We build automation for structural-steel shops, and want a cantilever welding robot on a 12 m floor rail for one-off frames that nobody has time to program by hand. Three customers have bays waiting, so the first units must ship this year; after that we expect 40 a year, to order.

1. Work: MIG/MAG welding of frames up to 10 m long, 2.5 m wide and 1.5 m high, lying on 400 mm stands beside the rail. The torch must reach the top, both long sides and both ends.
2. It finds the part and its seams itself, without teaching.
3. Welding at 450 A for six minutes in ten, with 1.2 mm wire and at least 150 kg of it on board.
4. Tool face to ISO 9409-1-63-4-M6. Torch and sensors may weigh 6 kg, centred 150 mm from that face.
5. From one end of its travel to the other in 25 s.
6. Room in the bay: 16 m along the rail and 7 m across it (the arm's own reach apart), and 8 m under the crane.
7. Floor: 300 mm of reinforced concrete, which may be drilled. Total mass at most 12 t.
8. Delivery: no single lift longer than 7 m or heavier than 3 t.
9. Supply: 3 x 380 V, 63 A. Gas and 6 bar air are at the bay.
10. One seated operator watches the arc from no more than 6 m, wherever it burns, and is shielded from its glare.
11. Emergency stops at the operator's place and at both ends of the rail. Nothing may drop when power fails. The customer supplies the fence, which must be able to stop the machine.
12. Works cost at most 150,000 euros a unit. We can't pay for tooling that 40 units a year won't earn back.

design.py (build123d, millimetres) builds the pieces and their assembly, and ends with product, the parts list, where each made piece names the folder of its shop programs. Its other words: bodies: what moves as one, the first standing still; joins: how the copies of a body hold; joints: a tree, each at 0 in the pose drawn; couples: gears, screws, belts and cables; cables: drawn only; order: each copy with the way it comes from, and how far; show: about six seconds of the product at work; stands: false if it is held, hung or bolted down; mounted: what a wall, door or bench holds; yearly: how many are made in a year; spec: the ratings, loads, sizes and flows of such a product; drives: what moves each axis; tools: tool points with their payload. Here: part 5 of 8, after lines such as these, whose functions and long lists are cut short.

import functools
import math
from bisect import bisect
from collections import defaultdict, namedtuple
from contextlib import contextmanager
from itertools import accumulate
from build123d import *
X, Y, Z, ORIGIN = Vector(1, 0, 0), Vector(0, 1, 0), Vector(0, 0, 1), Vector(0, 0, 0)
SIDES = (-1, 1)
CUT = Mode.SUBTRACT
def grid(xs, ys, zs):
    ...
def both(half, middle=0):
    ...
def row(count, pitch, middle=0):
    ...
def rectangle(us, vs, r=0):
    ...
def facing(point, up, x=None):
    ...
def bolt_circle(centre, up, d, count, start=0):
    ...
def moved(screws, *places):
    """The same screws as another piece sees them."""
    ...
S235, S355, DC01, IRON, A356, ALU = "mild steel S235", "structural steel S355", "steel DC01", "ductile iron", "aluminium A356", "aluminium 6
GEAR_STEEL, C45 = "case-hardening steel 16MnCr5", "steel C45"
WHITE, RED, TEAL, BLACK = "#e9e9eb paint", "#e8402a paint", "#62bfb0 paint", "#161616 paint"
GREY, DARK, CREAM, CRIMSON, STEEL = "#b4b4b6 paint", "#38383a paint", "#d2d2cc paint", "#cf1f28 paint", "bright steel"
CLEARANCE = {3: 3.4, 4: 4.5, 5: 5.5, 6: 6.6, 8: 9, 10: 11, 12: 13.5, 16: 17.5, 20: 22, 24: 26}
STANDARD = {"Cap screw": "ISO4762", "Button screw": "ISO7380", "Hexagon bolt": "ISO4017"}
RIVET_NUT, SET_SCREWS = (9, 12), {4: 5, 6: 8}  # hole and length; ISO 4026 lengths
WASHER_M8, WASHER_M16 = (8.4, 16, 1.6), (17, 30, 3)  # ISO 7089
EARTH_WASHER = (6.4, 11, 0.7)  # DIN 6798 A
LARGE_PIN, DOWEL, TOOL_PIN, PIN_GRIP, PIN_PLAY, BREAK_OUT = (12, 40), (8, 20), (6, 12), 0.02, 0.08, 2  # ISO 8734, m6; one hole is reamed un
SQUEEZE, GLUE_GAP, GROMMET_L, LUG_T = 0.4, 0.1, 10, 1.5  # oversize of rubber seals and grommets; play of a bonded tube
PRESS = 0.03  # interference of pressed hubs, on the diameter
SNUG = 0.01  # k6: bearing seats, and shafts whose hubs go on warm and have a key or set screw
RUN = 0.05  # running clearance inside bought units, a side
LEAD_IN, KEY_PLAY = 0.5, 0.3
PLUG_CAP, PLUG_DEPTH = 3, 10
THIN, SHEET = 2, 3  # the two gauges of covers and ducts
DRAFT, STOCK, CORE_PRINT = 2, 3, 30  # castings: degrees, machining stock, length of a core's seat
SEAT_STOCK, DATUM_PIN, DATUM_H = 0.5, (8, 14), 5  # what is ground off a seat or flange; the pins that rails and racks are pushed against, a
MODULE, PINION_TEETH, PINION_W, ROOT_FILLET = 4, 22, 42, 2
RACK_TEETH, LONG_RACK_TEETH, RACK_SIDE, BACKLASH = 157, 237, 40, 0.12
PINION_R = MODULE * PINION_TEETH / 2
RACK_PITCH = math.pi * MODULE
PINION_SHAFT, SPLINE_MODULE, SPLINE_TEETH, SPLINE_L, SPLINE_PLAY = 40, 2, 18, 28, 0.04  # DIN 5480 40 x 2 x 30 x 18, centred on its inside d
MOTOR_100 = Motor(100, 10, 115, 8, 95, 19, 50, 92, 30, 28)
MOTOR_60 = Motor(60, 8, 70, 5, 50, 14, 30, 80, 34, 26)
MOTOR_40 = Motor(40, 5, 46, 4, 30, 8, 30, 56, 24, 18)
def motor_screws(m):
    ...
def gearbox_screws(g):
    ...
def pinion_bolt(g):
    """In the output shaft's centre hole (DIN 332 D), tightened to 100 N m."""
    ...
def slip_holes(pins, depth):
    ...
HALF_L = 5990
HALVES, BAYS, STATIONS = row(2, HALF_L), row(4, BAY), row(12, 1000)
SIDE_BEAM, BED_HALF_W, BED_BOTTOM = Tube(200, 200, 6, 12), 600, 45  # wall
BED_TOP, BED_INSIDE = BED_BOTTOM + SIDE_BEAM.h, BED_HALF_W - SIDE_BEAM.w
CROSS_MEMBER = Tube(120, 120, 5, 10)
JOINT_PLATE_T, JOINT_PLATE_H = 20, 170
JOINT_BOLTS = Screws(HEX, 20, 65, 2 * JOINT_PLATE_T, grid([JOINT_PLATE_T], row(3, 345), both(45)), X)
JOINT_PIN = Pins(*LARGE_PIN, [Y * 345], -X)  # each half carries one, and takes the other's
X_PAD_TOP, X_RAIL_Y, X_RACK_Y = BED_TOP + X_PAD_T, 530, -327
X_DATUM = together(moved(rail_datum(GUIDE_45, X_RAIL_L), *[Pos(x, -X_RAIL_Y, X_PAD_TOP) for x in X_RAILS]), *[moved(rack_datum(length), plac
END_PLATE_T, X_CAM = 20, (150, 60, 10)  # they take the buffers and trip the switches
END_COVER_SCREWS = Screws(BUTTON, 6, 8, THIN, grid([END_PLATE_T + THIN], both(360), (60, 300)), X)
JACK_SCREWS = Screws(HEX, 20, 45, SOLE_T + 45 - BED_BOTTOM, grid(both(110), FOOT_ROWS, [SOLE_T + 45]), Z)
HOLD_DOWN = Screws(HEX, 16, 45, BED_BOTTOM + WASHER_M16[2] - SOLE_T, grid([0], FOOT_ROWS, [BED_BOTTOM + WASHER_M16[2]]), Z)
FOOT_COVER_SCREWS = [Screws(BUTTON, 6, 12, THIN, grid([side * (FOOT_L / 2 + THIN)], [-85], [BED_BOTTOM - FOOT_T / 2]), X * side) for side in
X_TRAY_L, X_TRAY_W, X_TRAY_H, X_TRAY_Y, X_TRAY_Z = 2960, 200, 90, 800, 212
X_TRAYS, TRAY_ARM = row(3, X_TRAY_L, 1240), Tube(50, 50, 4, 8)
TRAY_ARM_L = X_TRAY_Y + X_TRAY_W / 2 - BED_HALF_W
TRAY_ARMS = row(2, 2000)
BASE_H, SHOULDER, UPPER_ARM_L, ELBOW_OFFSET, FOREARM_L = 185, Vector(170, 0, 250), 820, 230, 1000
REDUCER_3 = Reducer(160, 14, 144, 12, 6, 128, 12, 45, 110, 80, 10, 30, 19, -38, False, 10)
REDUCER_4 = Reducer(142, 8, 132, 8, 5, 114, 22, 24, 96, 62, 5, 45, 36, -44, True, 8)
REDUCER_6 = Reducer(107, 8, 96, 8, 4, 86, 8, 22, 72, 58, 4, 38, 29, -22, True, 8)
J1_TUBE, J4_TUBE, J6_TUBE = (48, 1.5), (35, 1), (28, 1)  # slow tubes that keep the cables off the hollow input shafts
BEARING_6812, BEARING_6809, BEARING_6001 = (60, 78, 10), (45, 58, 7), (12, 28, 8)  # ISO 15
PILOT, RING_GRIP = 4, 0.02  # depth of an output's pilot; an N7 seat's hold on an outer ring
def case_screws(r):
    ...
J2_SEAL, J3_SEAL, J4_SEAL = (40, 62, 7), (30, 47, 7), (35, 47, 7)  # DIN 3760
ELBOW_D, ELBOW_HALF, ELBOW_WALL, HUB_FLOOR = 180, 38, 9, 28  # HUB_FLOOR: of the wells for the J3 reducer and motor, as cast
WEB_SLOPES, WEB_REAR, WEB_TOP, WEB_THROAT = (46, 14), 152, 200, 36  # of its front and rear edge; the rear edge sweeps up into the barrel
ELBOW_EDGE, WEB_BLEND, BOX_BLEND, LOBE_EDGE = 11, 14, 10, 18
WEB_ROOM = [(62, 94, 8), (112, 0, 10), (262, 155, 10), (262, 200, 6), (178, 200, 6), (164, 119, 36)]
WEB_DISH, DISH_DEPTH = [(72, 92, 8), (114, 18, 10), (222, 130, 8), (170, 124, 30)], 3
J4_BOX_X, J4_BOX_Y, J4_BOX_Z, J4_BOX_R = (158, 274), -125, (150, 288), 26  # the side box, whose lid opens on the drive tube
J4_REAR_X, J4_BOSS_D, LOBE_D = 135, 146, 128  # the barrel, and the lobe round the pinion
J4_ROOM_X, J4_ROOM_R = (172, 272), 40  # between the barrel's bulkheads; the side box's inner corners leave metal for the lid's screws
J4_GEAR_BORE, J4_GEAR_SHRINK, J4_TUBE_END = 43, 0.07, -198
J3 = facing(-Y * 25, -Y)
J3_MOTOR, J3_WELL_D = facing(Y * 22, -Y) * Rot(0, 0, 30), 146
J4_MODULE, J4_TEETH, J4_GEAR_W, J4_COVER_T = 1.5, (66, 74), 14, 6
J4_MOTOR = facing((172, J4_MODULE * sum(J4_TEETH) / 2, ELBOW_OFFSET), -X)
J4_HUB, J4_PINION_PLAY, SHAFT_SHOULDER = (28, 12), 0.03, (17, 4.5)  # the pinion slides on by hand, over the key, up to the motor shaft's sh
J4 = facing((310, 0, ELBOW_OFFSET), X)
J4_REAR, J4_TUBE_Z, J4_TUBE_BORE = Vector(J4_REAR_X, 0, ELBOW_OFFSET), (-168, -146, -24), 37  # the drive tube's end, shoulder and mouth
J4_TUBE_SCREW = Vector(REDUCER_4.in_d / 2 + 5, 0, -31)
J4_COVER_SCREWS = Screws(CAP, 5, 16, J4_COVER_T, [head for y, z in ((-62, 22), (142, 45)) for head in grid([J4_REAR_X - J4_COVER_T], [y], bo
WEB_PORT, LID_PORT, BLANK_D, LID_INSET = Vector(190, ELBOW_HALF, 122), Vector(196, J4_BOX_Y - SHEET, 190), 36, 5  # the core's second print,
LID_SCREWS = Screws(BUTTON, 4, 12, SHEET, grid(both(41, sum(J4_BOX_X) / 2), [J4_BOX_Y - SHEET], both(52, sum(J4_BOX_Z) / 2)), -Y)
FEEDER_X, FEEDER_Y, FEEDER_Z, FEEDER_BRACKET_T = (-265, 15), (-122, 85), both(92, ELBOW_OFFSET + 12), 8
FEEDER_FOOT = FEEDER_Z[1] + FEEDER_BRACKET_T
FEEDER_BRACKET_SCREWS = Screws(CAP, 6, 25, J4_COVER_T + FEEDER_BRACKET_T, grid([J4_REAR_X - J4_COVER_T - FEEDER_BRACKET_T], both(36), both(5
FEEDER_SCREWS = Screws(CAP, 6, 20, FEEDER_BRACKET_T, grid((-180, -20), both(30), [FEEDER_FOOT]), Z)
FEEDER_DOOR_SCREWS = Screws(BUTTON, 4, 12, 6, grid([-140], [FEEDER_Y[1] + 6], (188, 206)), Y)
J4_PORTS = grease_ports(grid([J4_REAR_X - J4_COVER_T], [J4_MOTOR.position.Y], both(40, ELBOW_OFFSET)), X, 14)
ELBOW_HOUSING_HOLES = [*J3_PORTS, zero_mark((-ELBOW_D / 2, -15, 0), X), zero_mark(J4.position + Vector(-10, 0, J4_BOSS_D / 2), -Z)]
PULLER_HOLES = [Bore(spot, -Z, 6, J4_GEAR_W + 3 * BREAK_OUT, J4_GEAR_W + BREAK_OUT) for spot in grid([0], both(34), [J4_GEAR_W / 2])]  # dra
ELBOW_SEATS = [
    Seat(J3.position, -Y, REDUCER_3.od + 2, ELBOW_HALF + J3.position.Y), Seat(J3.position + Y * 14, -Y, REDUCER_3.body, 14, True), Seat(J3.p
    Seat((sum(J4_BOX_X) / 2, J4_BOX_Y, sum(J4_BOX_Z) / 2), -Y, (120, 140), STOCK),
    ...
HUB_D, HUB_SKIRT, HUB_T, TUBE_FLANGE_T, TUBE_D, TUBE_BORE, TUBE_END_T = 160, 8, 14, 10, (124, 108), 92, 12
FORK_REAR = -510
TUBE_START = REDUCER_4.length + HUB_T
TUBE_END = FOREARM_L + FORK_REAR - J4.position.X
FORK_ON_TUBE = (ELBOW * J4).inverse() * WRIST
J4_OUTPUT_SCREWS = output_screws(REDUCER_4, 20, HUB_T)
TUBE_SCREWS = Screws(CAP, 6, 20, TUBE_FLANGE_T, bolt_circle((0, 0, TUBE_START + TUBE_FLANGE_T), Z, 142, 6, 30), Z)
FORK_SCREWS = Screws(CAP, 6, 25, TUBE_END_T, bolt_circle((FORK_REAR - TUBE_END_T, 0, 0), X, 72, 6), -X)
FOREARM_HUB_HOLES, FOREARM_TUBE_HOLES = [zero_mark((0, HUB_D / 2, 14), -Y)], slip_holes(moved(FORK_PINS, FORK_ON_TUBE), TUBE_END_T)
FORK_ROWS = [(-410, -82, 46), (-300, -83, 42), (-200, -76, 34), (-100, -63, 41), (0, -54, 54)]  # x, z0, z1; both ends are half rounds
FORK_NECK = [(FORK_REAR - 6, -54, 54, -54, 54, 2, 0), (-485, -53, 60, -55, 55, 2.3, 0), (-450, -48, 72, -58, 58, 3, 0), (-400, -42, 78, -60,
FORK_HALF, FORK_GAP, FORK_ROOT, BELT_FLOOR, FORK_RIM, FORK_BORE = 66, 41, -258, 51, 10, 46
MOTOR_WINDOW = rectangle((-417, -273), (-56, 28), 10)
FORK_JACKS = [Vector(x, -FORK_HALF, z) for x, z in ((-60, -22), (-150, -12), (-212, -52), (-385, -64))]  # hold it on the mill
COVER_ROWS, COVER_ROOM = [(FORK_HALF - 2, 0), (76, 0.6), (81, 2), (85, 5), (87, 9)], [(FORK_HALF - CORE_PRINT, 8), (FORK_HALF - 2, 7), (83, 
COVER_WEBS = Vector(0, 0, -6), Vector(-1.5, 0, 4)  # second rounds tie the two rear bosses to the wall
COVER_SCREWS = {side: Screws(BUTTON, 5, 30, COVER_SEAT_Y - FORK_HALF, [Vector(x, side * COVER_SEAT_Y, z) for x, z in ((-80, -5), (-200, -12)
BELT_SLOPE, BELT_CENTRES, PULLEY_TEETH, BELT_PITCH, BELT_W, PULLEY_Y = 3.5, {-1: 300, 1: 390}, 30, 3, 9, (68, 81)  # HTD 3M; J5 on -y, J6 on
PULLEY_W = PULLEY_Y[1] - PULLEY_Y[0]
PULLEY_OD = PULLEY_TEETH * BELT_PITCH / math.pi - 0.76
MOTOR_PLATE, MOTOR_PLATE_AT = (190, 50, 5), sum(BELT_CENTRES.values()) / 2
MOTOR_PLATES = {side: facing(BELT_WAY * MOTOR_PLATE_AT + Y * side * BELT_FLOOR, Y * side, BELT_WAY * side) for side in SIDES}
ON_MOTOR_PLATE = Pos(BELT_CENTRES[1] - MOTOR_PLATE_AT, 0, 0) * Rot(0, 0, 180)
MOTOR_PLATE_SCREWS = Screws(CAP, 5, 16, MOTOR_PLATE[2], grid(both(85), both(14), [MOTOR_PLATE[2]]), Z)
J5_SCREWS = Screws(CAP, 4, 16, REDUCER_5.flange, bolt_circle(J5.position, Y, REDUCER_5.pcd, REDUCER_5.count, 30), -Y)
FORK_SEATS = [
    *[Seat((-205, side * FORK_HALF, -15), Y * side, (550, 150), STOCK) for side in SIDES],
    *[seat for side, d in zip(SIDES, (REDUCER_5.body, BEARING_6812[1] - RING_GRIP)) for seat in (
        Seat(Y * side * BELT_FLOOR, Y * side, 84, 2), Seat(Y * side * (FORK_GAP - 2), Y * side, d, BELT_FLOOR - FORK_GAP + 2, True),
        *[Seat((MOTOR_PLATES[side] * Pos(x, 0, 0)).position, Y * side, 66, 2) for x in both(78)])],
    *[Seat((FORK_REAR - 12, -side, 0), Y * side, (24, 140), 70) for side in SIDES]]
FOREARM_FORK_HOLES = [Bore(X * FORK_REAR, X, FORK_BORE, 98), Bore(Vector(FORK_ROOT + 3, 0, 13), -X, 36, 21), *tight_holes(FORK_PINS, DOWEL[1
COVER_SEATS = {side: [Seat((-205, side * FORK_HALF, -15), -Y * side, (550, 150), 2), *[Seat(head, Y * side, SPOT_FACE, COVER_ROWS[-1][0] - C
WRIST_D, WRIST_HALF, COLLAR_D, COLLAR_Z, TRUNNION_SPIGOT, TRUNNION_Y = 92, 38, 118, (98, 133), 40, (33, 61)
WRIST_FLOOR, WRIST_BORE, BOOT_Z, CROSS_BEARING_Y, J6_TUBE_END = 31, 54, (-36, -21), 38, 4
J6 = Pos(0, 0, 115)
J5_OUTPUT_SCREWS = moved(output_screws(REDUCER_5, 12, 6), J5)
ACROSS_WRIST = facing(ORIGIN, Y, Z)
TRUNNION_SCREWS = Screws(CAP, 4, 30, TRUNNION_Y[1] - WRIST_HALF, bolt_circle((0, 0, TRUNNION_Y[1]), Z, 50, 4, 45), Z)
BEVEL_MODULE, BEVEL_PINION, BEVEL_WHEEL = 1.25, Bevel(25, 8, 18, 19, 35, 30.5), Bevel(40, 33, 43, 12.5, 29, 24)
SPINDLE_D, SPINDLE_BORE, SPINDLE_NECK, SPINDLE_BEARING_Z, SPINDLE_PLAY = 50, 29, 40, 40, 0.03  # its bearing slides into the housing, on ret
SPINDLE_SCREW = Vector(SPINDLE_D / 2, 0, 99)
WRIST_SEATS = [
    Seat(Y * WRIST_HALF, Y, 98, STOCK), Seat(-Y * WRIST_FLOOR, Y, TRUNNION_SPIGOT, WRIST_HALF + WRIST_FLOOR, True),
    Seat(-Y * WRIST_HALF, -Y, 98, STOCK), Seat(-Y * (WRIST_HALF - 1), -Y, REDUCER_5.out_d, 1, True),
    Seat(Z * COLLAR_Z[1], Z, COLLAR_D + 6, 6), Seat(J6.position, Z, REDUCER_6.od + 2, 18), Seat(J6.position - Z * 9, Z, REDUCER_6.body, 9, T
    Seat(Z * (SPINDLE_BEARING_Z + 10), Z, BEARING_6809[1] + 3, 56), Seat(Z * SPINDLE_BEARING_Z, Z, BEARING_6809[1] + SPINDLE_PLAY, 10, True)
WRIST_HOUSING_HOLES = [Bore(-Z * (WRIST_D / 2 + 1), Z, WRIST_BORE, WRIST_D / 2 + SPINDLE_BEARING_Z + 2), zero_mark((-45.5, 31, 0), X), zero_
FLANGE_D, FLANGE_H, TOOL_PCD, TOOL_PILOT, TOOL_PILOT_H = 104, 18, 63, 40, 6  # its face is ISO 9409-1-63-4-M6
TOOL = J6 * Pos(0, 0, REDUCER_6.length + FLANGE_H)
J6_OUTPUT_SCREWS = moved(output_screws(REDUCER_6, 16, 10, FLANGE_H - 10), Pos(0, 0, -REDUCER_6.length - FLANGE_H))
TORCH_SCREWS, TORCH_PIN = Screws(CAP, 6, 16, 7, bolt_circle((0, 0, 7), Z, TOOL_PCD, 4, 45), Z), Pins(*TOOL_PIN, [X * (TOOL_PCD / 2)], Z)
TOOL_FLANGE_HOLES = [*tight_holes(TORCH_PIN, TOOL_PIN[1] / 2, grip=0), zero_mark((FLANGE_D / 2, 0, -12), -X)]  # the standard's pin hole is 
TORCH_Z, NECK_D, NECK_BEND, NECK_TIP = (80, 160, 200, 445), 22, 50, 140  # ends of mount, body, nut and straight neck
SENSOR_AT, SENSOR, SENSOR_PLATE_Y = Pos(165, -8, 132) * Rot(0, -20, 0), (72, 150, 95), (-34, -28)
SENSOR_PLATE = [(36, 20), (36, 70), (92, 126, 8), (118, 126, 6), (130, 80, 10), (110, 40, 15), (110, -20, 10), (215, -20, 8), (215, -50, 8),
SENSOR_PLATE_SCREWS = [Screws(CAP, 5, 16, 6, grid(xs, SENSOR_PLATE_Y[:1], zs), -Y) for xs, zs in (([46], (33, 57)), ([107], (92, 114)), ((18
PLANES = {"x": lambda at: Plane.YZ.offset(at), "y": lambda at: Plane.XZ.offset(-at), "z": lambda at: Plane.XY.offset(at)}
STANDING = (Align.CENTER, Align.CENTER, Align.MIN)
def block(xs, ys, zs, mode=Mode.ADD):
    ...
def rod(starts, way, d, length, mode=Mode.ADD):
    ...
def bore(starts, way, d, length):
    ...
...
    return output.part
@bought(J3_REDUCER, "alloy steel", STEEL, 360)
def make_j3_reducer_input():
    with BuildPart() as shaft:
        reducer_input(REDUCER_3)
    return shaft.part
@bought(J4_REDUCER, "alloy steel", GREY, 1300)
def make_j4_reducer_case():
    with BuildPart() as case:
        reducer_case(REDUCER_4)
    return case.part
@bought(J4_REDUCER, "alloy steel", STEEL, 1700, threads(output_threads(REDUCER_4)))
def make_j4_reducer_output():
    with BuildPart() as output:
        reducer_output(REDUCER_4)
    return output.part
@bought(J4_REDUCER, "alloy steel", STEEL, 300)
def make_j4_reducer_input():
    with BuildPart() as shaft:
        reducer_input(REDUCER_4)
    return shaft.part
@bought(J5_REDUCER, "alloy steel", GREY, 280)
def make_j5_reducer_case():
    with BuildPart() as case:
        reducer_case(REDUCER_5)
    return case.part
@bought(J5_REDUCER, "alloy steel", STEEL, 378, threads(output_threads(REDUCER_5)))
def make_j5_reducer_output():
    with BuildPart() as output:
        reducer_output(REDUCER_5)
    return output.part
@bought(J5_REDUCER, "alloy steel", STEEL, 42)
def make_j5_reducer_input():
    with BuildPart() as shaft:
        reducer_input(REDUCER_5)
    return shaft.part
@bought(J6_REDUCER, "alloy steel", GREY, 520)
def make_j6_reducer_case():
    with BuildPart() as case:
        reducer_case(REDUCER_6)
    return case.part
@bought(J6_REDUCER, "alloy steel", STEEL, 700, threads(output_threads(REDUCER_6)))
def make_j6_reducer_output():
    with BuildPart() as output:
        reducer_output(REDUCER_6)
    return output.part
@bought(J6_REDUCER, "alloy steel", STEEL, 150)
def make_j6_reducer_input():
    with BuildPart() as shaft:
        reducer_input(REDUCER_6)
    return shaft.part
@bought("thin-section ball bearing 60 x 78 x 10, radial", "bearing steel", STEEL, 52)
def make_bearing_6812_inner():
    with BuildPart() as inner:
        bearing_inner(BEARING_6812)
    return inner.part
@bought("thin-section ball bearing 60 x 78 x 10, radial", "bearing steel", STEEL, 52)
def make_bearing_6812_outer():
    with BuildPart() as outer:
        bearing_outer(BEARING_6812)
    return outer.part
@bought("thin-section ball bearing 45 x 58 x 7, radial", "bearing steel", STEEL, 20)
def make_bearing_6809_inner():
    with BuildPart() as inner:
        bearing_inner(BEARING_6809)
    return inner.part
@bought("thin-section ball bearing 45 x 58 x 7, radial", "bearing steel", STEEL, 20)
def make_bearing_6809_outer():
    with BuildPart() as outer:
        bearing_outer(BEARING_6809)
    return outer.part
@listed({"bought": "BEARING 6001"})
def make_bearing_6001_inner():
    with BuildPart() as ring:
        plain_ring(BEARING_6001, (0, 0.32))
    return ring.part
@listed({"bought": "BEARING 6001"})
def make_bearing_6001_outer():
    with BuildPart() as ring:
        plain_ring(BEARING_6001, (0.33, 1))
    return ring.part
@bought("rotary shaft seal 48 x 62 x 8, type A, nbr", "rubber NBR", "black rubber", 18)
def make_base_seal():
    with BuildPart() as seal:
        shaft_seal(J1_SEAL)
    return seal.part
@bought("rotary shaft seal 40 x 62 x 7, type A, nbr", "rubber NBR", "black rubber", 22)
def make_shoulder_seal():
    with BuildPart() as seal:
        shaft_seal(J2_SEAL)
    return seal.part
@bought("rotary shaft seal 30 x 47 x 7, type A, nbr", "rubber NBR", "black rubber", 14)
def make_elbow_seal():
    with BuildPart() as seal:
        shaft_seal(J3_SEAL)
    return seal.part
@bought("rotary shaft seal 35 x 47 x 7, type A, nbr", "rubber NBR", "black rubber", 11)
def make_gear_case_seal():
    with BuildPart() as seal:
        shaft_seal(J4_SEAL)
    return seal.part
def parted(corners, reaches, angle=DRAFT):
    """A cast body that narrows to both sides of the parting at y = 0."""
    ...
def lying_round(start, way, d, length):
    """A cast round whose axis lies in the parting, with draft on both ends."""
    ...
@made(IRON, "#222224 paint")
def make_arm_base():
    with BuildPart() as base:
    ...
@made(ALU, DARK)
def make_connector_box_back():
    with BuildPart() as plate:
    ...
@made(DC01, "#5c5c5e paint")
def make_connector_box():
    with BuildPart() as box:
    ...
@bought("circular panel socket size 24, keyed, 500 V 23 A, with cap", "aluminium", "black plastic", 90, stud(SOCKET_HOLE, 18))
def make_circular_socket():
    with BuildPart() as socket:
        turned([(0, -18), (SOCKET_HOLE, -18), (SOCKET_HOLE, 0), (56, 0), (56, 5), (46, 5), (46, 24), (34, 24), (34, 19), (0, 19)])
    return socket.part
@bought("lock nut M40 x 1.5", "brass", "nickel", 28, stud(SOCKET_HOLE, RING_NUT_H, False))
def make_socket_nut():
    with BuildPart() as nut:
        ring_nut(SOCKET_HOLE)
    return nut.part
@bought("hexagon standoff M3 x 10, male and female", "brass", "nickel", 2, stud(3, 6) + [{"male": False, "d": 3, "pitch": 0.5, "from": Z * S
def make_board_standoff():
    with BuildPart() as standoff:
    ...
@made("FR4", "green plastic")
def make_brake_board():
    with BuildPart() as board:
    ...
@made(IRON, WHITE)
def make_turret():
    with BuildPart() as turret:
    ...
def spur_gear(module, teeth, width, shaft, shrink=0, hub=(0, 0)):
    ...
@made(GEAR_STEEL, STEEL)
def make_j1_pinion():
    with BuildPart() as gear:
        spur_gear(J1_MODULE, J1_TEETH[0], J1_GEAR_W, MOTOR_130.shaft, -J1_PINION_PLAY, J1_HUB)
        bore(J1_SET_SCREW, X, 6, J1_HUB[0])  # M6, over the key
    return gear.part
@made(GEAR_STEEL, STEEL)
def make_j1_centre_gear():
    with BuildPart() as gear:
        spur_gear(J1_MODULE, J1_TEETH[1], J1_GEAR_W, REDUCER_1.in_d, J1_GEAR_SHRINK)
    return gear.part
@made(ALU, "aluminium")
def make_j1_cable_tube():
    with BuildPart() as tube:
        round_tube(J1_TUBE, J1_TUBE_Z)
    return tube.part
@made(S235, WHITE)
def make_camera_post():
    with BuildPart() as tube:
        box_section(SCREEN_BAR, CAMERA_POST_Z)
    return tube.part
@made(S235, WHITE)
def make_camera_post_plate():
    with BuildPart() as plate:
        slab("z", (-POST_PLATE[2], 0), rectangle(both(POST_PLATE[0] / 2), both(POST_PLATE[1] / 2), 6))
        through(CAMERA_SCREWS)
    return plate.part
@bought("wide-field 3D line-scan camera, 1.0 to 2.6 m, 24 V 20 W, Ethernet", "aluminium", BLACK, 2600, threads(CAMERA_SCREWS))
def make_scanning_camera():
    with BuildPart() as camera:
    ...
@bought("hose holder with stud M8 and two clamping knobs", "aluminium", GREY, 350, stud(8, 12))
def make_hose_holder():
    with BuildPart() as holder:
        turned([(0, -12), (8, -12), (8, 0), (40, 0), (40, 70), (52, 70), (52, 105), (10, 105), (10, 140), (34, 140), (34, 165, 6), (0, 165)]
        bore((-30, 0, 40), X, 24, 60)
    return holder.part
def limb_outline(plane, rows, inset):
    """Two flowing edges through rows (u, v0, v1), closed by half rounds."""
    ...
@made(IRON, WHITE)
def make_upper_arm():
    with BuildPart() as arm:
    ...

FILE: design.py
# ======== Elbow ========
def web_outline():
    """A drop that runs from the hub into the barrel."""
    front, rear = (Vector(0, side * ELBOW_D / 2).rotate(Axis.Z, slope) for side, slope in zip(SIDES, WEB_SLOPES))
    nose = front + Vector(1 / math.tan(math.radians(WEB_SLOPES[0])), 1) * (WEB_TOP - front.Y)
    throat = rear + Vector(1, math.tan(math.radians(WEB_SLOPES[1]))) * (WEB_REAR - rear.X)
    with BuildSketch(Plane.XZ) as web:
        with BuildLine():
            Polyline(front, nose, (WEB_REAR, WEB_TOP), throat, rear)
            ThreePointArc(rear, (-ELBOW_D / 2, 0), front)
        make_face()
        fillet(web.vertices().sort_by_distance(throat)[0], WEB_THROAT)
    return web.sketch


def box_outline(inset, r):
    return rectangle(*[(low + inset, high - inset) for low, high in (J4_BOX_X, J4_BOX_Z)], r)


def lobe_outline(x, root, tip):
    """Two circles, of the diameter root on J4 and tip on its motor, and their tangents."""
    centres = [Vector(y, ELBOW_OFFSET) for y in (0, J4_MOTOR.position.Y)]
    lean = math.degrees(math.acos((root - tip) / 2 / J4_MOTOR.position.Y))
    (a, b), (c, d) = ([centre + (X * (size / 2)).rotate(Axis.Z, side * lean) for side in SIDES] for centre, size in zip(centres, (root, tip)))
    with BuildSketch(PLANES["x"](x)) as lobe:
        with BuildLine():
            ThreePointArc(b, centres[0] - X * (root / 2), a)
            Line(a, c)
            ThreePointArc(c, centres[1] + X * (tip / 2), d)
            Line(d, b)
        make_face()
    return lobe.sketch


def side_box(inset, r, span):
    """The side box, or with an inset its core, narrowing away from the parting."""
    with BuildPart() as box:
        slab("y", span, box_outline(inset, r))
        draft(box.faces().filter_by(Plane.XZ, reverse=True), Plane.XZ, DRAFT)
    return box.part


def drafted_end(x, side):
    """Trims the barrel or its lobe at x, with draft to both sides of the parting."""
    reach, lean = 200, 5
    slab("z", both(J4_BOSS_D / 2 + 5, ELBOW_OFFSET), [(x, 0), (x - side * lean, reach), (x + side * 25, reach), (x + side * 25, -reach), (x - side * lean, -reach)], CUT)


@functools.cache
def elbow_housing_core():
    with BuildPart() as core:
        slab("y", (ELBOW_WALL - ELBOW_HALF, 0), WEB_ROOM)
        draft(core.faces().filter_by(Plane.XZ, reverse=True), Plane.XZ, DRAFT)
        fillet(core.faces().sort_by(Axis.Y)[0].edges(), 4)
        mirror(about=Plane.XZ)
        lying_round(Vector(J4_ROOM_X[0], 0, ELBOW_OFFSET), X, J4_BOSS_D - 2 * ELBOW_WALL, J4_ROOM_X[1] - J4_ROOM_X[0])
        add(side_box(ELBOW_WALL, J4_ROOM_R, (J4_BOX_Y - CORE_PRINT, 0)))
        boss((WEB_PORT.X, 0, WEB_PORT.Z), Y, BLANK_D - STOCK, ELBOW_HALF + CORE_PRINT)
    return core.part


@functools.cache
def elbow_housing_casting():
    with BuildPart() as lobe:
        extrude(lobe_outline(J4_REAR_X - 12, LOBE_D + 8, LOBE_D), amount=65, dir=X)
        block((J4_REAR_X - 12, J4.position.X), (-J4_BOSS_D, 0), both(J4_BOSS_D, ELBOW_OFFSET), CUT)
        drafted_end(J4_MOTOR.position.X + 6, 1)
        fillet(lobe.faces().sort_by(Axis.X)[-1].edges().filter_by(lambda edge: edge.center().Y > 1), LOBE_EDGE)
    with BuildPart() as casting:
        extrude(web_outline(), amount=ELBOW_HALF, both=True)
        draft(casting.faces().filter_by(Plane.XZ, reverse=True), Plane.XZ, -DRAFT)
        fillet(casting.faces().filter_by(Plane.XZ).edges().filter_by(lambda edge: edge.center().Z < WEB_TOP - 1), ELBOW_EDGE)
        rod(J4_REAR - X * 12, X, J4_BOSS_D, J4.position.X - J4_REAR_X + 30)
        fillet(casting.edges(Select.NEW).sort_by_distance(ORIGIN), WEB_BLEND)
        split(bisect_by=Plane.XZ, keep=Keep.BOTTOM)
        mirror(about=Plane.XZ)
        add(side_box(0, J4_BOX_R, (J4_BOX_Y - STOCK, -ELBOW_WALL)))
        fillet(casting.edges(Select.NEW).sort_by_distance(ORIGIN), BOX_BLEND)
        add(lobe.part)
        fillet(casting.edges(Select.NEW).sort_by_distance(ORIGIN), BOX_BLEND)
        drafted_end(J4_REAR_X - 6, -1)
        drafted_end(J4.position.X + 5, 1)
        for side, d in zip(SIDES, (REDUCER_3.od + 2, J3_WELL_D)):
            boss(Y * side * ELBOW_HALF, -Y * side, d - 2 * STOCK - 2, ELBOW_HALF - HUB_FLOOR, CUT)
        boss(-Y * HUB_FLOOR, Y, REDUCER_3.body - 2 * STOCK, 14, CUT)
        drafted("y", (-ELBOW_HALF, DISH_DEPTH - ELBOW_HALF), WEB_DISH, CUT, 60)
    return casting.part


@made(A356, WHITE)
def make_elbow_housing():
    with BuildPart() as housing:
        add(elbow_housing_casting())
        add(elbow_housing_core(), mode=CUT)
        machined(ELBOW_SEATS)
        tapped(moved(case_screws(REDUCER_3), J3), moved(motor_screws(MOTOR_100), J3_MOTOR), moved(case_screws(REDUCER_4), J4), J4_COVER_SCREWS, FEEDER_BRACKET_SCREWS, LID_SCREWS)
        tapped(moved(motor_screws(MOTOR_60), J4_MOTOR), wall=15)
        jig_drilled(ELBOW_HOUSING_HOLES)
    return housing.part


@made(GEAR_STEEL, STEEL)
def make_j4_pinion():
    with BuildPart() as gear:
        spur_gear(J4_MODULE, J4_TEETH[0], J4_GEAR_W, MOTOR_60.shaft, -J4_PINION_PLAY, J4_HUB)
        jig_drilled(PULLER_HOLES)
    return gear.part


@made(GEAR_STEEL, STEEL)
def make_j4_gear():
    with BuildPart() as gear:
        spur_gear(J4_MODULE, J4_TEETH[1], J4_GEAR_W, J4_GEAR_BORE)
        jig_drilled(PULLER_HOLES)
    return gear.part


@made("alloy steel 42CrMo4", STEEL)
def make_j4_drive_tube():
    with BuildPart() as tube:
        (end, shoulder, mouth), d, floor, seat = J4_TUBE_Z, REDUCER_4.in_d, REDUCER_4.in_from, J4_GEAR_BORE + J4_GEAR_SHRINK
        turned([(J4_TUBE_BORE, end), (seat - 1, end), (seat, end + LEAD_IN), (seat, end + J4_GEAR_W), (d - 1, end + J4_GEAR_W), (d + SNUG, end + J4_GEAR_W + LEAD_IN), (d + SNUG, shoulder),
                (d + 3, shoulder), (d + 3, floor - 10), (d + 10, floor - 5), (d + 10, mouth), (d + 1, mouth), (d - PRESS, mouth - LEAD_IN), (d - PRESS, floor), (J4_TUBE_BORE, floor)])
        bore(J4_TUBE_SCREW, -X, 4, 8)  # M4
    return tube.part


@made("aluminium 5052-H32", WHITE)
def make_gear_case_cover():
    with BuildPart() as cover:
        extrude(lobe_outline(J4_REAR_X, J4_BOSS_D, LOBE_D), amount=J4_COVER_T, dir=-X)
        bore(J4_REAR, -X, J4_SEAL[1], J4_COVER_T)
        through(J4_COVER_SCREWS, FEEDER_BRACKET_SCREWS)
        jig_drilled(J4_PORTS)
    return cover.part


@made("aluminium 5052-H32", WHITE)
def make_elbow_lid():
    with BuildPart() as lid:
        slab("y", (J4_BOX_Y - SHEET, J4_BOX_Y), box_outline(LID_INSET, J4_BOX_R - LID_INSET))
        bore(LID_PORT, Y, BLANK_D, SHEET)
        through(LID_SCREWS)
    return lid.part


@bought("blind grommet, push-in, for a 36 hole", "rubber", "black rubber", 12)
def make_blind_grommet():
    with BuildPart() as plug:
        grommet(BLANK_D)
        rod(ORIGIN, -Z, BLANK_D - 6, THIN)
    return plug.part


@made(S355, BLACK)
def make_feeder_bracket():
    with BuildPart() as bracket:
        face = J4_REAR_X - J4_COVER_T
        folded("y", both(48), [(face, ELBOW_OFFSET - 67), (face, FEEDER_FOOT), (-200, FEEDER_FOOT)], FEEDER_BRACKET_T, 2 * FEEDER_BRACKET_T)
        bore((face, 0, ELBOW_OFFSET), -X, J4_SEAL[1] - 4, FEEDER_BRACKET_T)  # its rim keeps the seal in
        through(FEEDER_BRACKET_SCREWS, FEEDER_SCREWS)
    return bracket.part


def end_grommet(tube, lip):
    d, inside = tube[0] - SQUEEZE, tube[0] - 2 * tube[1]
    turned([(d, 7), (d + 2 * lip, 7), (d + 2 * lip, -5), (inside, -5, lip - 0.5), (inside, 0), (d, 0)])


@bought("end grommet for tube 48", "rubber", "black rubber", 10)
def make_turret_grommet():
    with BuildPart() as grommet:
        end_grommet(J1_TUBE, 3.5)
    return grommet.part


@bought("end grommet for tube 35", "rubber", "black rubber", 6)
def make_harness_grommet():
    with BuildPart() as grommet:
        end_grommet(J4_TUBE, 3.5)
    return grommet.part


@bought("end grommet for tube 28", "rubber", "black rubber", 3)
def make_wrist_grommet():
    with BuildPart() as grommet:
        end_grommet(J6_TUBE, 2.5)
    return grommet.part


WIRE_FEEDER = "robot wire feeder, four rolls, 24 V 120 W, with gas valve"


@bought(WIRE_FEEDER, "aluminium", "#68686a paint", 5800, threads(FEEDER_SCREWS, FEEDER_DOOR_SCREWS))
def make_wire_feeder():
    with BuildPart() as feeder:
        slab("y", FEEDER_Y, rectangle(FEEDER_X, FEEDER_Z, 12))
        with Locations(*grid(row(3, 80, sum(FEEDER_X) / 2), FEEDER_Y[:1], [sum(FEEDER_Z) / 2 + z for z in (-62, -42, 42, 62)])):
            Box(56, 8, 9, mode=CUT)  # vents
        rod((FEEDER_X[1], 0, ELBOW_OFFSET), X, 56, 25)  # torch socket
        rod((FEEDER_X[0], 0, ELBOW_OFFSET), -X, 22, 10)  # wire inlet
        tapped(FEEDER_SCREWS, FEEDER_DOOR_SCREWS)
    return feeder.part


@bought(WIRE_FEEDER, "ABS", "#c9434a plastic", 300)
def make_feeder_door():
    with BuildPart() as door:
        slab("y", (FEEDER_Y[1], FEEDER_Y[1] + 12), rectangle(FEEDER_X, FEEDER_Z, 12))
        slab("y", (FEEDER_Y[1] + 6, FEEDER_Y[1] + 12), rectangle(both(16, -140), both(20, 197), 6), CUT)  # grip recess
        through(FEEDER_DOOR_SCREWS)
    return door.part


# ======== Forearm ========
@made(ALU, WHITE)
def make_forearm_hub():
    with BuildPart() as hub:
        r, face = REDUCER_4, REDUCER_4.length
        turned([(r.od + 5, HUB_SKIRT), (HUB_D - 2, HUB_SKIRT), (HUB_D, HUB_SKIRT + 1), (HUB_D, TUBE_START), (TUBE_BORE - RUN, TUBE_START), (TUBE_BORE - RUN, TUBE_START + 2.5), (TUBE_BORE - 1, TUBE_START + 3),
                (76, TUBE_START + 3), (76, TUBE_START), (J4_TUBE[0] + GLUE_GAP, TUBE_START), (J4_TUBE[0] + GLUE_GAP, face), (r.out_d, face), (r.out_d, face - 2.5), (r.out_d + 1, face - 3), (r.od + 5, face - 3)])
        through(J4_OUTPUT_SCREWS)
        tapped(TUBE_SCREWS)
        jig_drilled(FOREARM_HUB_HOLES)
    return hub.part


@made(ALU, "aluminium")
def make_j4_cable_tube():
    with BuildPart() as tube:
        round_tube(J4_TUBE, (J4_TUBE_END, TUBE_START))
    return tube.part


@made(ALU, WHITE)
def make_forearm_tube():
    with BuildPart() as tube:
        neck, wall = TUBE_START + TUBE_FLANGE_T, TUBE_END - TUBE_END_T
        turned([(TUBE_BORE + 1, TUBE_START), (HUB_D, TUBE_START), (HUB_D, neck - 2), (HUB_D - 4, neck), (TUBE_D[0] + 4, neck), (TUBE_D[0], neck + 4), (TUBE_D[1], TUBE_END),
                (40, TUBE_END), (40, wall), (TUBE_BORE, wall), (TUBE_BORE, TUBE_START + LEAD_IN)])
        through(TUBE_SCREWS, moved(FORK_SCREWS, FORK_ON_TUBE))
        jig_drilled(FOREARM_TUBE_HOLES)
    return tube.part

@bought("dowel pin ISO 8734, 8 m6 x 20, hardened", "bearing steel", "ground steel", 8)
def make_dowel():
    with BuildPart() as pin:
        dowel_pin(*DOWEL)
    return pin.part


def fork_layers(rows, side, mode=Mode.ADD):
    loft([limb_outline(PLANES["y"](side * y), FORK_ROWS, inset) for y, inset in rows], ruled=True, mode=mode)


@functools.cache
def forearm_fork_outside():
    with BuildPart() as outside:
        for side in SIDES:
            fork_layers([(0, -2), (FORK_HALF + STOCK, 0)], side)
        add(body(FORK_NECK, at=Plane(origin=ORIGIN, x_dir=X, z_dir=Y)))
        slab("z", both(70), [(FORK_REAR - 4, 0), (FORK_REAR - 2, 70), (FORK_REAR - 9, 70), (FORK_REAR - 9, -70), (FORK_REAR - 2, -70)], CUT)  # draft on the rear face
        for side in SIDES:
            fork_layers([(BELT_FLOOR + 2, FORK_RIM + 0.6), (FORK_HALF + STOCK + 1, FORK_RIM)], side, CUT)
            for head in COVER_SCREWS[side].heads:
                boss((head.X, side * BELT_FLOOR, head.Z), Y * side, 14, FORK_HALF + STOCK - BELT_FLOOR)
            drafted("y", (side * (BELT_FLOOR + 2), 0), MOTOR_WINDOW, CUT)
    return outside.part


@functools.cache
def forearm_fork_core():
    with BuildPart() as core:
        parted(rectangle((FORK_ROOT, 100), (-130, 100)), both(FORK_GAP + 1))
        slab("z", both(140), [(FORK_ROOT - 1, -FORK_GAP, 28), (110, -FORK_GAP), (110, FORK_GAP), (FORK_ROOT - 1, FORK_GAP, 28)], Mode.INTERSECT)
    return core.part


@functools.cache
def forearm_neck_core():
    with BuildPart() as core:
        lying_round(X * (FORK_REAR - CORE_PRINT), X, FORK_BORE - 2 * STOCK, CORE_PRINT + 82)
    return core.part


@made(A356, WHITE)
def make_forearm_fork():
    with BuildPart() as fork:
        add(forearm_fork_outside())
        add(forearm_fork_core(), mode=CUT)
        bore(FORK_JACKS, Y, 8.5, 2 * FORK_HALF)
        for side in SIDES:
            tapped(COVER_SCREWS[side], moved(MOTOR_PLATE_SCREWS, MOTOR_PLATES[side]))
        machined(FORK_SEATS)
        tapped(J5_SCREWS, wall=BELT_FLOOR - FORK_GAP)
        tapped(FORK_SCREWS)
        jig_drilled(FOREARM_FORK_HOLES)
    return fork.part


@functools.cache
def belt_cover_casting(side):
    with BuildPart() as casting:
        fork_layers(COVER_ROWS, side)
    return casting.part


@functools.cache
def belt_cover_core(side):
    with BuildPart() as core:
        fork_layers(COVER_ROOM, side)
        heads = COVER_SCREWS[side].heads
        for head in (*heads, *(head + web for head, web in zip(heads[2:], COVER_WEBS))):
            boss(head - Y * side, -Y * side, 12, COVER_SCREWS[side].grip + 0.5, CUT)
    return core.part


@made(A356, WHITE)
def make_j5_belt_cover():
    with BuildPart() as cover:
        add(belt_cover_casting(-1))
        add(belt_cover_core(-1), mode=CUT)
        machined(COVER_SEATS[-1])
        through(COVER_SCREWS[-1])
    return cover.part


@made(A356, WHITE)
def make_j6_belt_cover():
    with BuildPart() as cover:
        mirror(make_j5_belt_cover(), about=Plane.XZ)
    return cover.part


@made(S235, "zinc steel")
def make_motor_plate():
    with BuildPart() as plate:
        slab("z", (0, MOTOR_PLATE[2]), rectangle(both(MOTOR_PLATE[0] / 2), both(MOTOR_PLATE[1] / 2), 5))
        bore(ON_MOTOR_PLATE.position, Z, MOTOR_40.spigot + 0.3, MOTOR_PLATE[2])
        tapped(moved(motor_screws(MOTOR_40), ON_MOTOR_PLATE), wall=MOTOR_PLATE[2])
        with BuildSketch():
            with Locations(*[(head.X, head.Y) for head in MOTOR_PLATE_SCREWS.heads]):
                SlotCenterToCenter(5, CLEARANCE[5])  # to get the belt over the flanges, and to tension it
        extrude(amount=MOTOR_PLATE[2], mode=CUT)
    return plate.part


@bought("timing pulley HTD 3M, 30 teeth, 9 mm belt, bore 8, keyway, tapped M4", "aluminium", "aluminium", 18, hub_thread(PULLEY_W / 2, Y, 8, PULLEY_OD))
def make_timing_pulley():
    with BuildPart() as pulley:
        w = PULLEY_W
        turned([(8, 0), (32, 0), (32, 1.2), (PULLEY_OD, 1.2), (PULLEY_OD, w - 1.2), (32, w - 1.2), (32, w), (8, w)])
        bore(bolt_circle((0, 0, 1.2), Z, PULLEY_OD - 0.6, PULLEY_TEETH), Z, 1.9, w - 2.4)
        keyway(8, (0, w))
        bore(Z * (w / 2), Y, 4, PULLEY_OD)
    return pulley.part


def timing_belt(centres):
    with BuildSketch() as loop:
        with Locations((centres / 2, 0)):
            SlotCenterToCenter(centres, PULLEY_OD + 2.4)
            SlotCenterToCenter(centres, PULLEY_OD, mode=CUT)  # without its teeth
    extrude(loop.sketch, amount=BELT_W / 2, both=True)


@bought("timing belt round-tooth 3 mm, 9 wide, endless, 690 long, 230 teeth", "rubber", "black rubber", 14)
def make_j5_belt():
    with BuildPart() as belt:
        timing_belt(BELT_CENTRES[-1])
    return belt.part


@bought("timing belt round-tooth 3 mm, 9 wide, endless, 870 long, 290 teeth", "rubber", "black rubber", 17)
def make_j6_belt():
    with BuildPart() as belt:
        timing_belt(BELT_CENTRES[1])
    return belt.part


# ======== Wrist ========
@functools.cache
def wrist_housing_casting():
    with BuildPart() as casting:
        for side in SIDES:
            boss(ORIGIN, Y * side, WRIST_D, WRIST_HALF + STOCK)
        parted(rectangle(both(38), (0, COLLAR_Z[0] + 8)), both(WRIST_HALF - 2))
        lying_round(Z * (COLLAR_Z[0] - 1), Z, COLLAR_D, COLLAR_Z[1] - COLLAR_Z[0] + 6)
    return casting.part


@functools.cache
def wrist_housing_core():
    with BuildPart() as core:
        for side, reach in zip(SIDES, (WRIST_FLOOR - STOCK, WRIST_HALF + CORE_PRINT)):
            boss(ORIGIN, Y * side, TRUNNION_SPIGOT - 2 * STOCK, reach)
        lying_round(-Z * (WRIST_D / 2 + CORE_PRINT), Z, WRIST_BORE - 2 * STOCK, WRIST_D / 2 + CORE_PRINT + J6.position.Z)
        lying_round(J6.position - Z * 6, Z, REDUCER_6.body - 2 * STOCK, 2 * CORE_PRINT)
    return core.part


@made(A356, WHITE)
def make_wrist_housing():
    with BuildPart() as housing:
        add(wrist_housing_casting())
        add(wrist_housing_core(), mode=CUT)
        machined(WRIST_SEATS)
        through(J5_OUTPUT_SCREWS)
        tapped(moved(TRUNNION_SCREWS, ACROSS_WRIST), moved(case_screws(REDUCER_6), J6))
        jig_drilled(WRIST_HOUSING_HOLES)
    return housing.part


@made(C45, STEEL)
def make_wrist_trunnion():
    with BuildPart() as trunnion:
        (foot, top), seat, w, journal = TRUNNION_Y, BEARING_6001[1] - SNUG, BEARING_6001[2], BEARING_6812[0] + SNUG
        turned([(seat + 1, foot), (TRUNNION_SPIGOT - 1, foot), (TRUNNION_SPIGOT - RUN, foot + LEAD_IN), (TRUNNION_SPIGOT - RUN, WRIST_HALF), (journal - 1, WRIST_HALF), (journal, WRIST_HALF + LEAD_IN), (journal, BELT_FLOOR), (64, BELT_FLOOR),
                (64, top), (seat + 1, top), (seat, top - LEAD_IN), (seat, top - w), (seat - 3, top - w), (seat - 3, CROSS_BEARING_Y + w), (seat, CROSS_BEARING_Y + w), (seat, foot + LEAD_IN)])
        through(TRUNNION_SCREWS)
    return trunnion.part


def bevel_seat(b, inside=0):
    return [(inside, b.toe), (b.bore - 1, b.toe), (b.bore + SNUG, b.toe + LEAD_IN), (b.bore + SNUG, b.back)]


@made(C45, STEEL)
def make_cross_shaft():
    with BuildPart() as shaft:
        journal = BEARING_6001[0] + SNUG
        turned([*bevel_seat(BEVEL_PINION), (15, BEVEL_PINION.back), (15, CROSS_BEARING_Y), (journal, CROSS_BEARING_Y), (journal, PULLEY_Y[0] - LEAD_IN), (11, PULLEY_Y[0]),
                (8 + SNUG, PULLEY_Y[0]), (8 + SNUG, PULLEY_Y[1] - LEAD_IN), (7, PULLEY_Y[1]), (0, PULLEY_Y[1])])
    return shaft.part


@made(C45, STEEL)
def make_wrist_spindle():
    with BuildPart() as shaft:
        journal, shoulder, top, floor, socket = BEARING_6809[0] + SNUG, SPINDLE_BEARING_Z + BEARING_6809[2], J6.position.Z - 10, J6.position.Z + REDUCER_6.in_from, REDUCER_6.in_d - RING_GRIP
        turned([*bevel_seat(BEVEL_WHEEL, SPINDLE_BORE), (SPINDLE_NECK, BEVEL_WHEEL.back), (SPINDLE_NECK, SPINDLE_BEARING_Z - 3), (journal, SPINDLE_BEARING_Z), (journal, shoulder), (SPINDLE_D, shoulder), (SPINDLE_D, top),
                (socket + 1, top), (socket, top - LEAD_IN), (socket, floor), (SPINDLE_BORE, floor)])
        bore(SPINDLE_SCREW, -X, 4, 9)  # M4
    return shaft.part


def bevel_gear(b, mate):
    pitch, toe = Vector(b.teeth, 0, mate.teeth) * (BEVEL_MODULE / 2), 0.75
    heel = lambda h, w=0: pitch + Y.cross(pitch).normalized() * h + Y * w  # on the back cone, h above the pitch cone
    root, flank = heel(-1.25 * BEVEL_MODULE), [(-1.8, 1.25), (0, 0.86), (1.15, 0.36)]  # flanks of two flat facets
    turned([(b.bore, b.toe), (2 * toe * root.X, toe * root.Z), (2 * root.X, root.Z), (b.hub, root.Z + 2), (b.hub, b.back), (b.bore, b.back)])
    corners = [heel(h, w) for h, w in flank] + [heel(h, -w) for h, w in flank[::-1]]
    with PolarLocations(0, b.teeth):
        add(Solid.make_loft([Wire.make_polygon([p * f for p in corners]) for f in (toe + 0.02, 0.99)], True))
    bore(Z * b.screw, X, 4, b.hub)


@bought("bevel pinion, module 1.25, 25 teeth, bore 8, tapped M4, hardened", "alloy steel", STEEL, 42, hub_thread(BEVEL_PINION.screw, X, BEVEL_PINION.bore, BEVEL_PINION.hub))
def make_bevel_pinion():
    with BuildPart() as gear:
        bevel_gear(BEVEL_PINION, BEVEL_WHEEL)
    return gear.part


@bought("bevel wheel, module 1.25, 40 teeth, bored to 33, tapped M4, hardened", "alloy steel", STEEL, 88, hub_thread(BEVEL_WHEEL.screw, X, BEVEL_WHEEL.bore, BEVEL_WHEEL.hub))
def make_bevel_wheel():
    with BuildPart() as gear:
        bevel_gear(BEVEL_WHEEL, BEVEL_PINION)
    return gear.part


@made(ALU, "aluminium")
def make_j6_cable_tube():
    with BuildPart() as tube:
        round_tube(J6_TUBE, (J6_TUBE_END - TOOL.position.Z, -TOOL_PILOT_H))
    return tube.part


@bought("membrane grommet for a 54 bore", "rubber", "black rubber", 5)
def make_wrist_boot():
    with BuildPart() as boot:
        low, high = BOOT_Z
        turned([(WRIST_BORE - 3, low), (WRIST_BORE + SQUEEZE, low), (WRIST_BORE + SQUEEZE, high), (32, high), (32, high - 1.5), (WRIST_BORE - 3, high - 1.5)])  # its lip hugs the cable, but is drawn clear
    return boot.part


@made(ALU, "black anodised aluminium")
def make_tool_flange():
    with BuildPart() as flange:
        seat, way = REDUCER_6.out_d, J6_TUBE[0] + GLUE_GAP
        turned([(seat + 1, -FLANGE_H - 3), (FLANGE_D, -FLANGE_H - 3), (FLANGE_D, -2), (FLANGE_D - 4, 0), (TOOL_PILOT + 1, 0), (TOOL_PILOT, -LEAD_IN), (TOOL_PILOT, -TOOL_PILOT_H), (way, -TOOL_PILOT_H),
                (way, -FLANGE_H), (seat, -FLANGE_H), (seat, -FLANGE_H - 2.5)])
        through(J6_OUTPUT_SCREWS)
        tapped(TORCH_SCREWS)
        jig_drilled(TOOL_FLANGE_HOLES)
    return flange.part


TORCH = "robot MIG/MAG torch 500 A, water-cooled, for a hollow wrist, with insulated collision mount, long 50 degree neck"


@bought(TORCH, "aluminium", "aluminium", 650, threads(SENSOR_PLATE_SCREWS[0]))
def make_torch_mount():
    with BuildPart() as mount:
        turned([(0, -3), (TOOL_PILOT - RUN, -3), (TOOL_PILOT - RUN, 0), (78, 0), (78, TORCH_SCREWS.grip), (70, 12), (70, TORCH_Z[0] - 12), (58, TORCH_Z[0]), (0, TORCH_Z[0])])
        block((20, 56), (SENSOR_PLATE_Y[1], 0), (22, 68))
        through(TORCH_SCREWS._replace(sink=TORCH_Z[0]))
        tapped(SENSOR_PLATE_SCREWS[0])
        jig_drilled(slip_holes(TORCH_PIN, TOOL_PIN[1] / 2))
    return mount.part


@bought(TORCH, "PA6-GF30", "black plastic", 450)
def make_torch_body():
    with BuildPart() as torch:
        turned([(0, TORCH_Z[0]), (52, TORCH_Z[0]), (50, TORCH_Z[1] - 14), (30, TORCH_Z[1] - 10), (30, TORCH_Z[1]), (0, TORCH_Z[1])])
    return torch.part


@bought(TORCH, "PA6-GF30", "#c01018 plastic", 60)
def make_torch_nut():
    with BuildPart() as nut:
        turned([(0, TORCH_Z[1]), (52, TORCH_Z[1], 6), (52, TORCH_Z[2], 6), (0, TORCH_Z[2])])
    return nut.part


@bought(TORCH, "brass", "brass", 900)
def make_torch_neck():
    with BuildPart() as neck:
        knee, way = Z * TORCH_Z[3], Z.rotate(Axis.Y, -NECK_BEND)
        with BuildLine():
            FilletPolyline(Z * TORCH_Z[2], knee, knee + way * (NECK_TIP - 60), radius=60)
        with BuildSketch(Plane.XY.offset(TORCH_Z[2])):
            Circle(NECK_D / 2)
        sweep()
        with Locations(facing(knee + way * (NECK_TIP - 70), way, Y)):
            Cone(14, 10, 70, align=STANDING)  # gas nozzle
            Cylinder(1, 82, align=STANDING)
    return neck.part


@made(ALU, "aluminium")
def make_sensor_plate():
    with BuildPart() as plate:
        slab("y", SENSOR_PLATE_Y, SENSOR_PLATE)
        through(*SENSOR_PLATE_SCREWS)
    return plate.part


@bought("line-laser seam sensor 24 V 8 W, Ethernet", "aluminium", "#28282a paint", 900, threads(SENSOR_PLATE_SCREWS[1]))
def make_seam_sensor():
    with BuildPart() as sensor:
        with Locations(SENSOR_AT):
            Box(*SENSOR)
            fillet(sensor.edges(), 8)
            with Locations(*grid([-10], both(30), [-SENSOR[2] / 2 - 25])):
                Cylinder(8, 50)  # plugs
            with Locations((0, 0, SENSOR[2] / 2)):
                Box(32, 110, 6, mode=CUT)  # window
        block((96, 145), (SENSOR_PLATE_Y[1], 0), (82, 124))
        tapped(SENSOR_PLATE_SCREWS[1])
    return sensor.part


@bought("cable clamp with strain relief sleeve", "PA6", "black plastic", 90, threads(SENSOR_PLATE_SCREWS[2]))
def make_sensor_cable_clamp():
    with BuildPart() as clamp:
        slab("z", (-58, -14), rectangle((166, 216), (SENSOR_PLATE_Y[1], 22), 6))
        rod((191, 4, -14), -Z, 28, 100)
        bore((191, 4, -14), -Z, 9, 100)
        tapped(SENSOR_PLATE_SCREWS[2])
    return clamp.part


# ======== Where each copy sits, what holds it, and the order of assembly ========
HERE = Location()

class Fitter:
    """Notes each step: the copies' places, their body, their joins and the way they come in."""

    def __init__(self):
        self.places, self.bodies, self.joins, self.steps = defaultdict(list), defaultdict(list), [], []
        self.frame, self.body = HERE, "bed"

    def on(self, body, frame):
        self.body, self.frame = body, frame

    def step(self, copies, way, travel):
        self.steps.append({"put": copies, "from": direction(self.frame, way), "travel": travel})

    def copy(self, name, place, body=None):
        self.places[name].append(self.frame * place)
        self.bodies[body or self.body].append(copy := f"{name}-{len(self.places[name])}")
        return copy

    def put(self, name, places=HERE, way=Z, travel=150, body=None, **joins):
        """Copies of one piece. A join names its partners, which are shared out evenly among the copies."""
        copies = [self.copy(name, place, body) for place in (places if isinstance(places, list) else [places])]
        self.step(copies, way, travel)
        for kind, partners in joins.items():
            count = max(len(copies), len(partners))
            self.joins += [[copies[k * len(copies) // count], partners[k * len(partners) // count], kind] for k in range(count)]
        return copies

    def unit(self, parts, way, travel=150):
        """The parts (name, place, body) of one bought unit, which go in together."""
        copies = [self.copy(*part) for part in parts]
        self.step(copies, way, travel)
        return copies

    def screw(self, *sets, singly=False, body=None):
        for s in sets:
            PIECES[name := f"{s.kind} M{s.d}x{s.length}"] = {"bought": f"{STANDARD[s.kind]} M{s.d}x{s.length}", "finish": "zinc steel"}
            for heads in [[head] for head in s.heads] if singly else [s.heads]:
                self.put(name, [facing(head, s.up) for head in heads], s.up, s.length + s.sink + 4, body)

    def bolt(self, s):
        """M6 screws with nuts."""
        self.screw(s)
        self.put("Anchor nut", [facing(head - s.up * s.grip, -s.up) for head in s.heads], -s.up, s.length)

    def rivet_nuts(self, s, hosts):
        self.put("Rivet nut", [facing(head - s.up * s.grip, s.up) for head in s.heads], s.up, RIVET_NUT[1] + 4, crimp=hosts)

    def set_screw(self, d, hub, tip, body):
        """Along the hub's x, with its point at the radius tip."""
        PIECES[name := f"Set screw M{d}x{SET_SCREWS[d]}"] = {"bought": f"ISO4026 M{d}x{SET_SCREWS[d]}"}
        self.put(name, hub * facing(X * (tip + SET_SCREWS[d]), X), hub.x_axis.direction, 12, body)

    def earth(self, s):
        for name in ("Earth lug", "Earth washer"):
            self.put(name, [facing(head - s.up * EARTH_WASHER[2], s.up) for head in s.heads], s.up, 20)
        self.screw(s)

    def pin(self, pins, host):
        name = {LARGE_PIN: "Locating pin", DOWEL: "Dowel", TOOL_PIN: "Tool pin", DATUM_PIN: "Datum pin"}[pins[:2]]
        sunk = pins.length - DATUM_H if pins[:2] == DATUM_PIN else pins.length / 2
        self.put(name, [facing(spot - pins.up * sunk, pins.up) for spot in pins.heads], pins.up, pins.length, press=host)

    def close(self, ports, sunk=0):
        self.put("Grease plug", [facing(port.mouth + port.way * sunk, -port.way) for port in ports], -ports[0].way, 20)

    def grommet(self, d, at, out, host):
        self.put(f"Grommet {d}", facing(at, out), out, 2 * GROMMET_L, press=host)

    def motor(self, name, place, axis, spin=0):
        """A servo motor, with its rotor on the axis's own hinge; gives stator and rotor."""
        parts = [(f"{name} stator", place), (f"{name} rotor", place * Rot(0, 0, spin), f"{axis} rotor"), (f"{name} brake", place), (f"{name} encoder", place)]
        MOTORS[axis] = (*self.unit(parts, -place.z_axis.direction, 70)[:2], self.frame * place)
        return MOTORS[axis][:2]

    def plug(self, name, tube, *ends):
        """End plugs for every copy of a tube: in its far end, and in its near end if that is given too."""
        for side, end in zip(SIDES[-len(ends):], ends):
            places = [self.frame.inverse() * place * Pos(end, 0, 0) * Rot(0, 0, 90 - 90 * side) for place in self.places[tube]]
            self.put(name, places, places[0].x_axis.direction, 2 * PLUG_DEPTH, press=[f"{tube}-{k + 1}" for k in range(len(places))])

    def join(self, a, b, kind):
        self.joins.append([a, b, kind])

    @contextmanager
    def group(self, name, way, travel=300):
        outer, frame, self.steps = self.steps, self.frame, []
        yield
        outer += [{"group": name, "steps": self.steps}, {"put": ["@" + name], "from": direction(frame, way), "travel": travel}]
        self.steps = outer


def direction(frame, way):
    return (frame * Pos(way)).position - frame.position


def point(frame, *at):
    return (frame * Pos(*at)).position


def hinge(name, on, frame, moves=None, **more):
    JOINTS.append({"name": name, "type": "hinge", "on": on, "moves": moves or name, "at": frame.position, "axis": frame.z_axis.direction, **more})


def couple(follows, drive, ratio, follower, driver, **more):
    COUPLES.append({"follows": follows, "drive": drive, "ratio": ratio, "between": [follower, driver], **more})


def slide_drive(axis, g, place, ratio, motor, rack_start, rack, travel_way):
    """Gearbox, pinion and motor of a slide. The pinion is shrunk onto the splines, is bolted against the shaft's collar, and stands in step with the rack."""
    flange = fit.frame * place
    along = (rack_start.inverse() * flange).position.X
    mesh = fit.frame.inverse() * rack_start * Pos(along, PINION_R, RACK_SIDE / 2) * Rot(0, 0, -90 - math.degrees(along % RACK_PITCH / PINION_R))
    sense = round(flange.z_axis.direction.dot(rack_start.z_axis.direction))
    pinion = mesh * Rot(90 - 90 * sense, 0, 0) * Pos(0, 0, -PINION_W / 2)
    shaft = pinion * Pos(0, 0, -g.shoulder)
    with fit.group(f"{axis} gearbox", -place.z_axis.direction, 140):
        _, output, sun = fit.unit([(f"{axis} gearbox case", place), (f"{axis} gearbox output", shaft, f"{axis} pinion"), (f"{axis} gearbox input", place * g.motor, f"{axis} rotor")], Z)
        wheel, = fit.put("Slide pinion", pinion, place.z_axis.direction, 40, f"{axis} pinion", press=[output])
        fit.put("Pinion washer", pinion * Pos(0, 0, SPLINE_L), place.z_axis.direction, 20, f"{axis} pinion")
        fit.screw(moved(pinion_bolt(g), shaft), body=f"{axis} pinion")
        fit.join(fit.motor(motor, place * g.motor, axis)[1], sun, "press")  # keyed, and held by the gearbox's own clamping hub
        fit.screw(moved(motor_screws(g.size), place * g.motor))
    fit.screw(moved(gearbox_screws(g), place), singly=True)
    hinge(f"{axis} pinion", fit.body, flange)
    hinge(f"{axis} rotor", fit.body, flange * g.motor)
    couple(f"{axis} pinion", axis, -sense * round(travel_way.dot(rack_start.x_axis.direction)) * math.degrees(1 / PINION_R), wheel, rack)
    couple(f"{axis} rotor", f"{axis} pinion", ratio, sun, output, unit=True)


fit, JOINTS, COUPLES, MOTORS = Fitter(), [], [], {}
UPRIGHT, CROSSWISE, ABOUT = Rot(0, -90, 0), Rot(0, 0, 90), Rot(0, 0, 180)  # a length of tube along z, along y; turned end for end

# ---- Bed
BED_MIDDLE = BED_BOTTOM + SIDE_BEAM.h / 2
FEET = {side: [Pos(x, side * BED_HALF_W, 0) * Rot(0, 0, 90 + 90 * side) for x in STATIONS] for side in SIDES}
soles, arms, bed_ends = fit.put("Levelling plate", FEET[-1] + FEET[1]), [], []
for end, middle in zip(SIDES, HALVES):
    with fit.group("left bed half" if end < 0 else "right bed half", Z if end < 0 else X):
        over = Pos(0, 0, BED_TOP + X_PAD_TOP) * Rot(0, 180, 0) if end < 0 else HERE
        front, rear = beams = fit.put("Side beam", [Pos(middle, y, BED_MIDDLE) for y in both(BED_HALF_W - SIDE_BEAM.w / 2)])
        members = fit.put("Cross member", [Pos(x, 0, BED_TOP - CROSS_MEMBER.h / 2) * CROSSWISE for x in STATIONS if x * end > 0], weld=beams * 6)
        splice = Pos(0, 0, BED_MIDDLE) * Rot(0, 0, 90 - 90 * end)
        joint_plate = fit.put("Joint plate", splice, travel=200, weld=beams)
        fit.put("Foot plate", [foot for side in SIDES for foot in FEET[side] if foot.position.X * end > 0], -Z, weld=beams)
        arms += fit.put("Tray arm", [Pos(x + dx, BED_HALF_W, X_TRAY_Z - TRAY_ARM.h / 2) * CROSSWISE for x in X_TRAYS for dx in TRAY_ARMS if (x + dx) * end > 0], Y, weld=[rear])
        front_pad = fit.put("Front pad", over, weld=[front])
        fit.put("Rear pad", over, weld=[rear])
        bed_ends += fit.put("Bed end plate", Pos(end * (HALF_L + END_PLATE_T / 2) - END_PLATE_T / 2, 0, 0), X * end, weld=beams)
        fit.pin(moved(JOINT_PIN, splice), joint_plate)
        fit.pin(X_DATUM._replace(heads=[spot for spot in X_DATUM.heads if spot.X * end > 0]), front_pad)
fit.plug("Tray arm plug", "Tray arm", TRAY_ARM_L)
fit.put("Rating plate", Pos(128, -BED_HALF_W, 95), -Y, glue=[front])
fit.screw(moved(JOINT_BOLTS, Pos(0, 0, BED_MIDDLE)))
fit.put("Joint nut", [facing((-JOINT_PLATE_T, head.Y, BED_MIDDLE + head.Z), -X) for head in JOINT_BOLTS.heads], -X, 40)
for side in SIDES:
    fit.put("Foot washer", [foot * Pos(head - Z * WASHER_M16[2]) for foot in FEET[side] for head in HOLD_DOWN.heads], travel=20)
    fit.screw(moved(JACK_SCREWS, *FEET[side]), moved(HOLD_DOWN, *FEET[side]))
    fit.put("Foot cover", FEET[side], Y * side)
    fit.screw(*[moved(screws, *FEET[side]) for screws in FOOT_COVER_SCREWS])
    fit.put("Bed end cover", Pos(side * (HALF_L + END_PLATE_T + THIN / 2) - END_PLATE_T - THIN / 2, 0, 0), X * side)
    fit.screw(moved(END_COVER_SCREWS, Pos(side * HALF_L, 0, 0) * Rot(0, 0, 90 - 90 * side)))
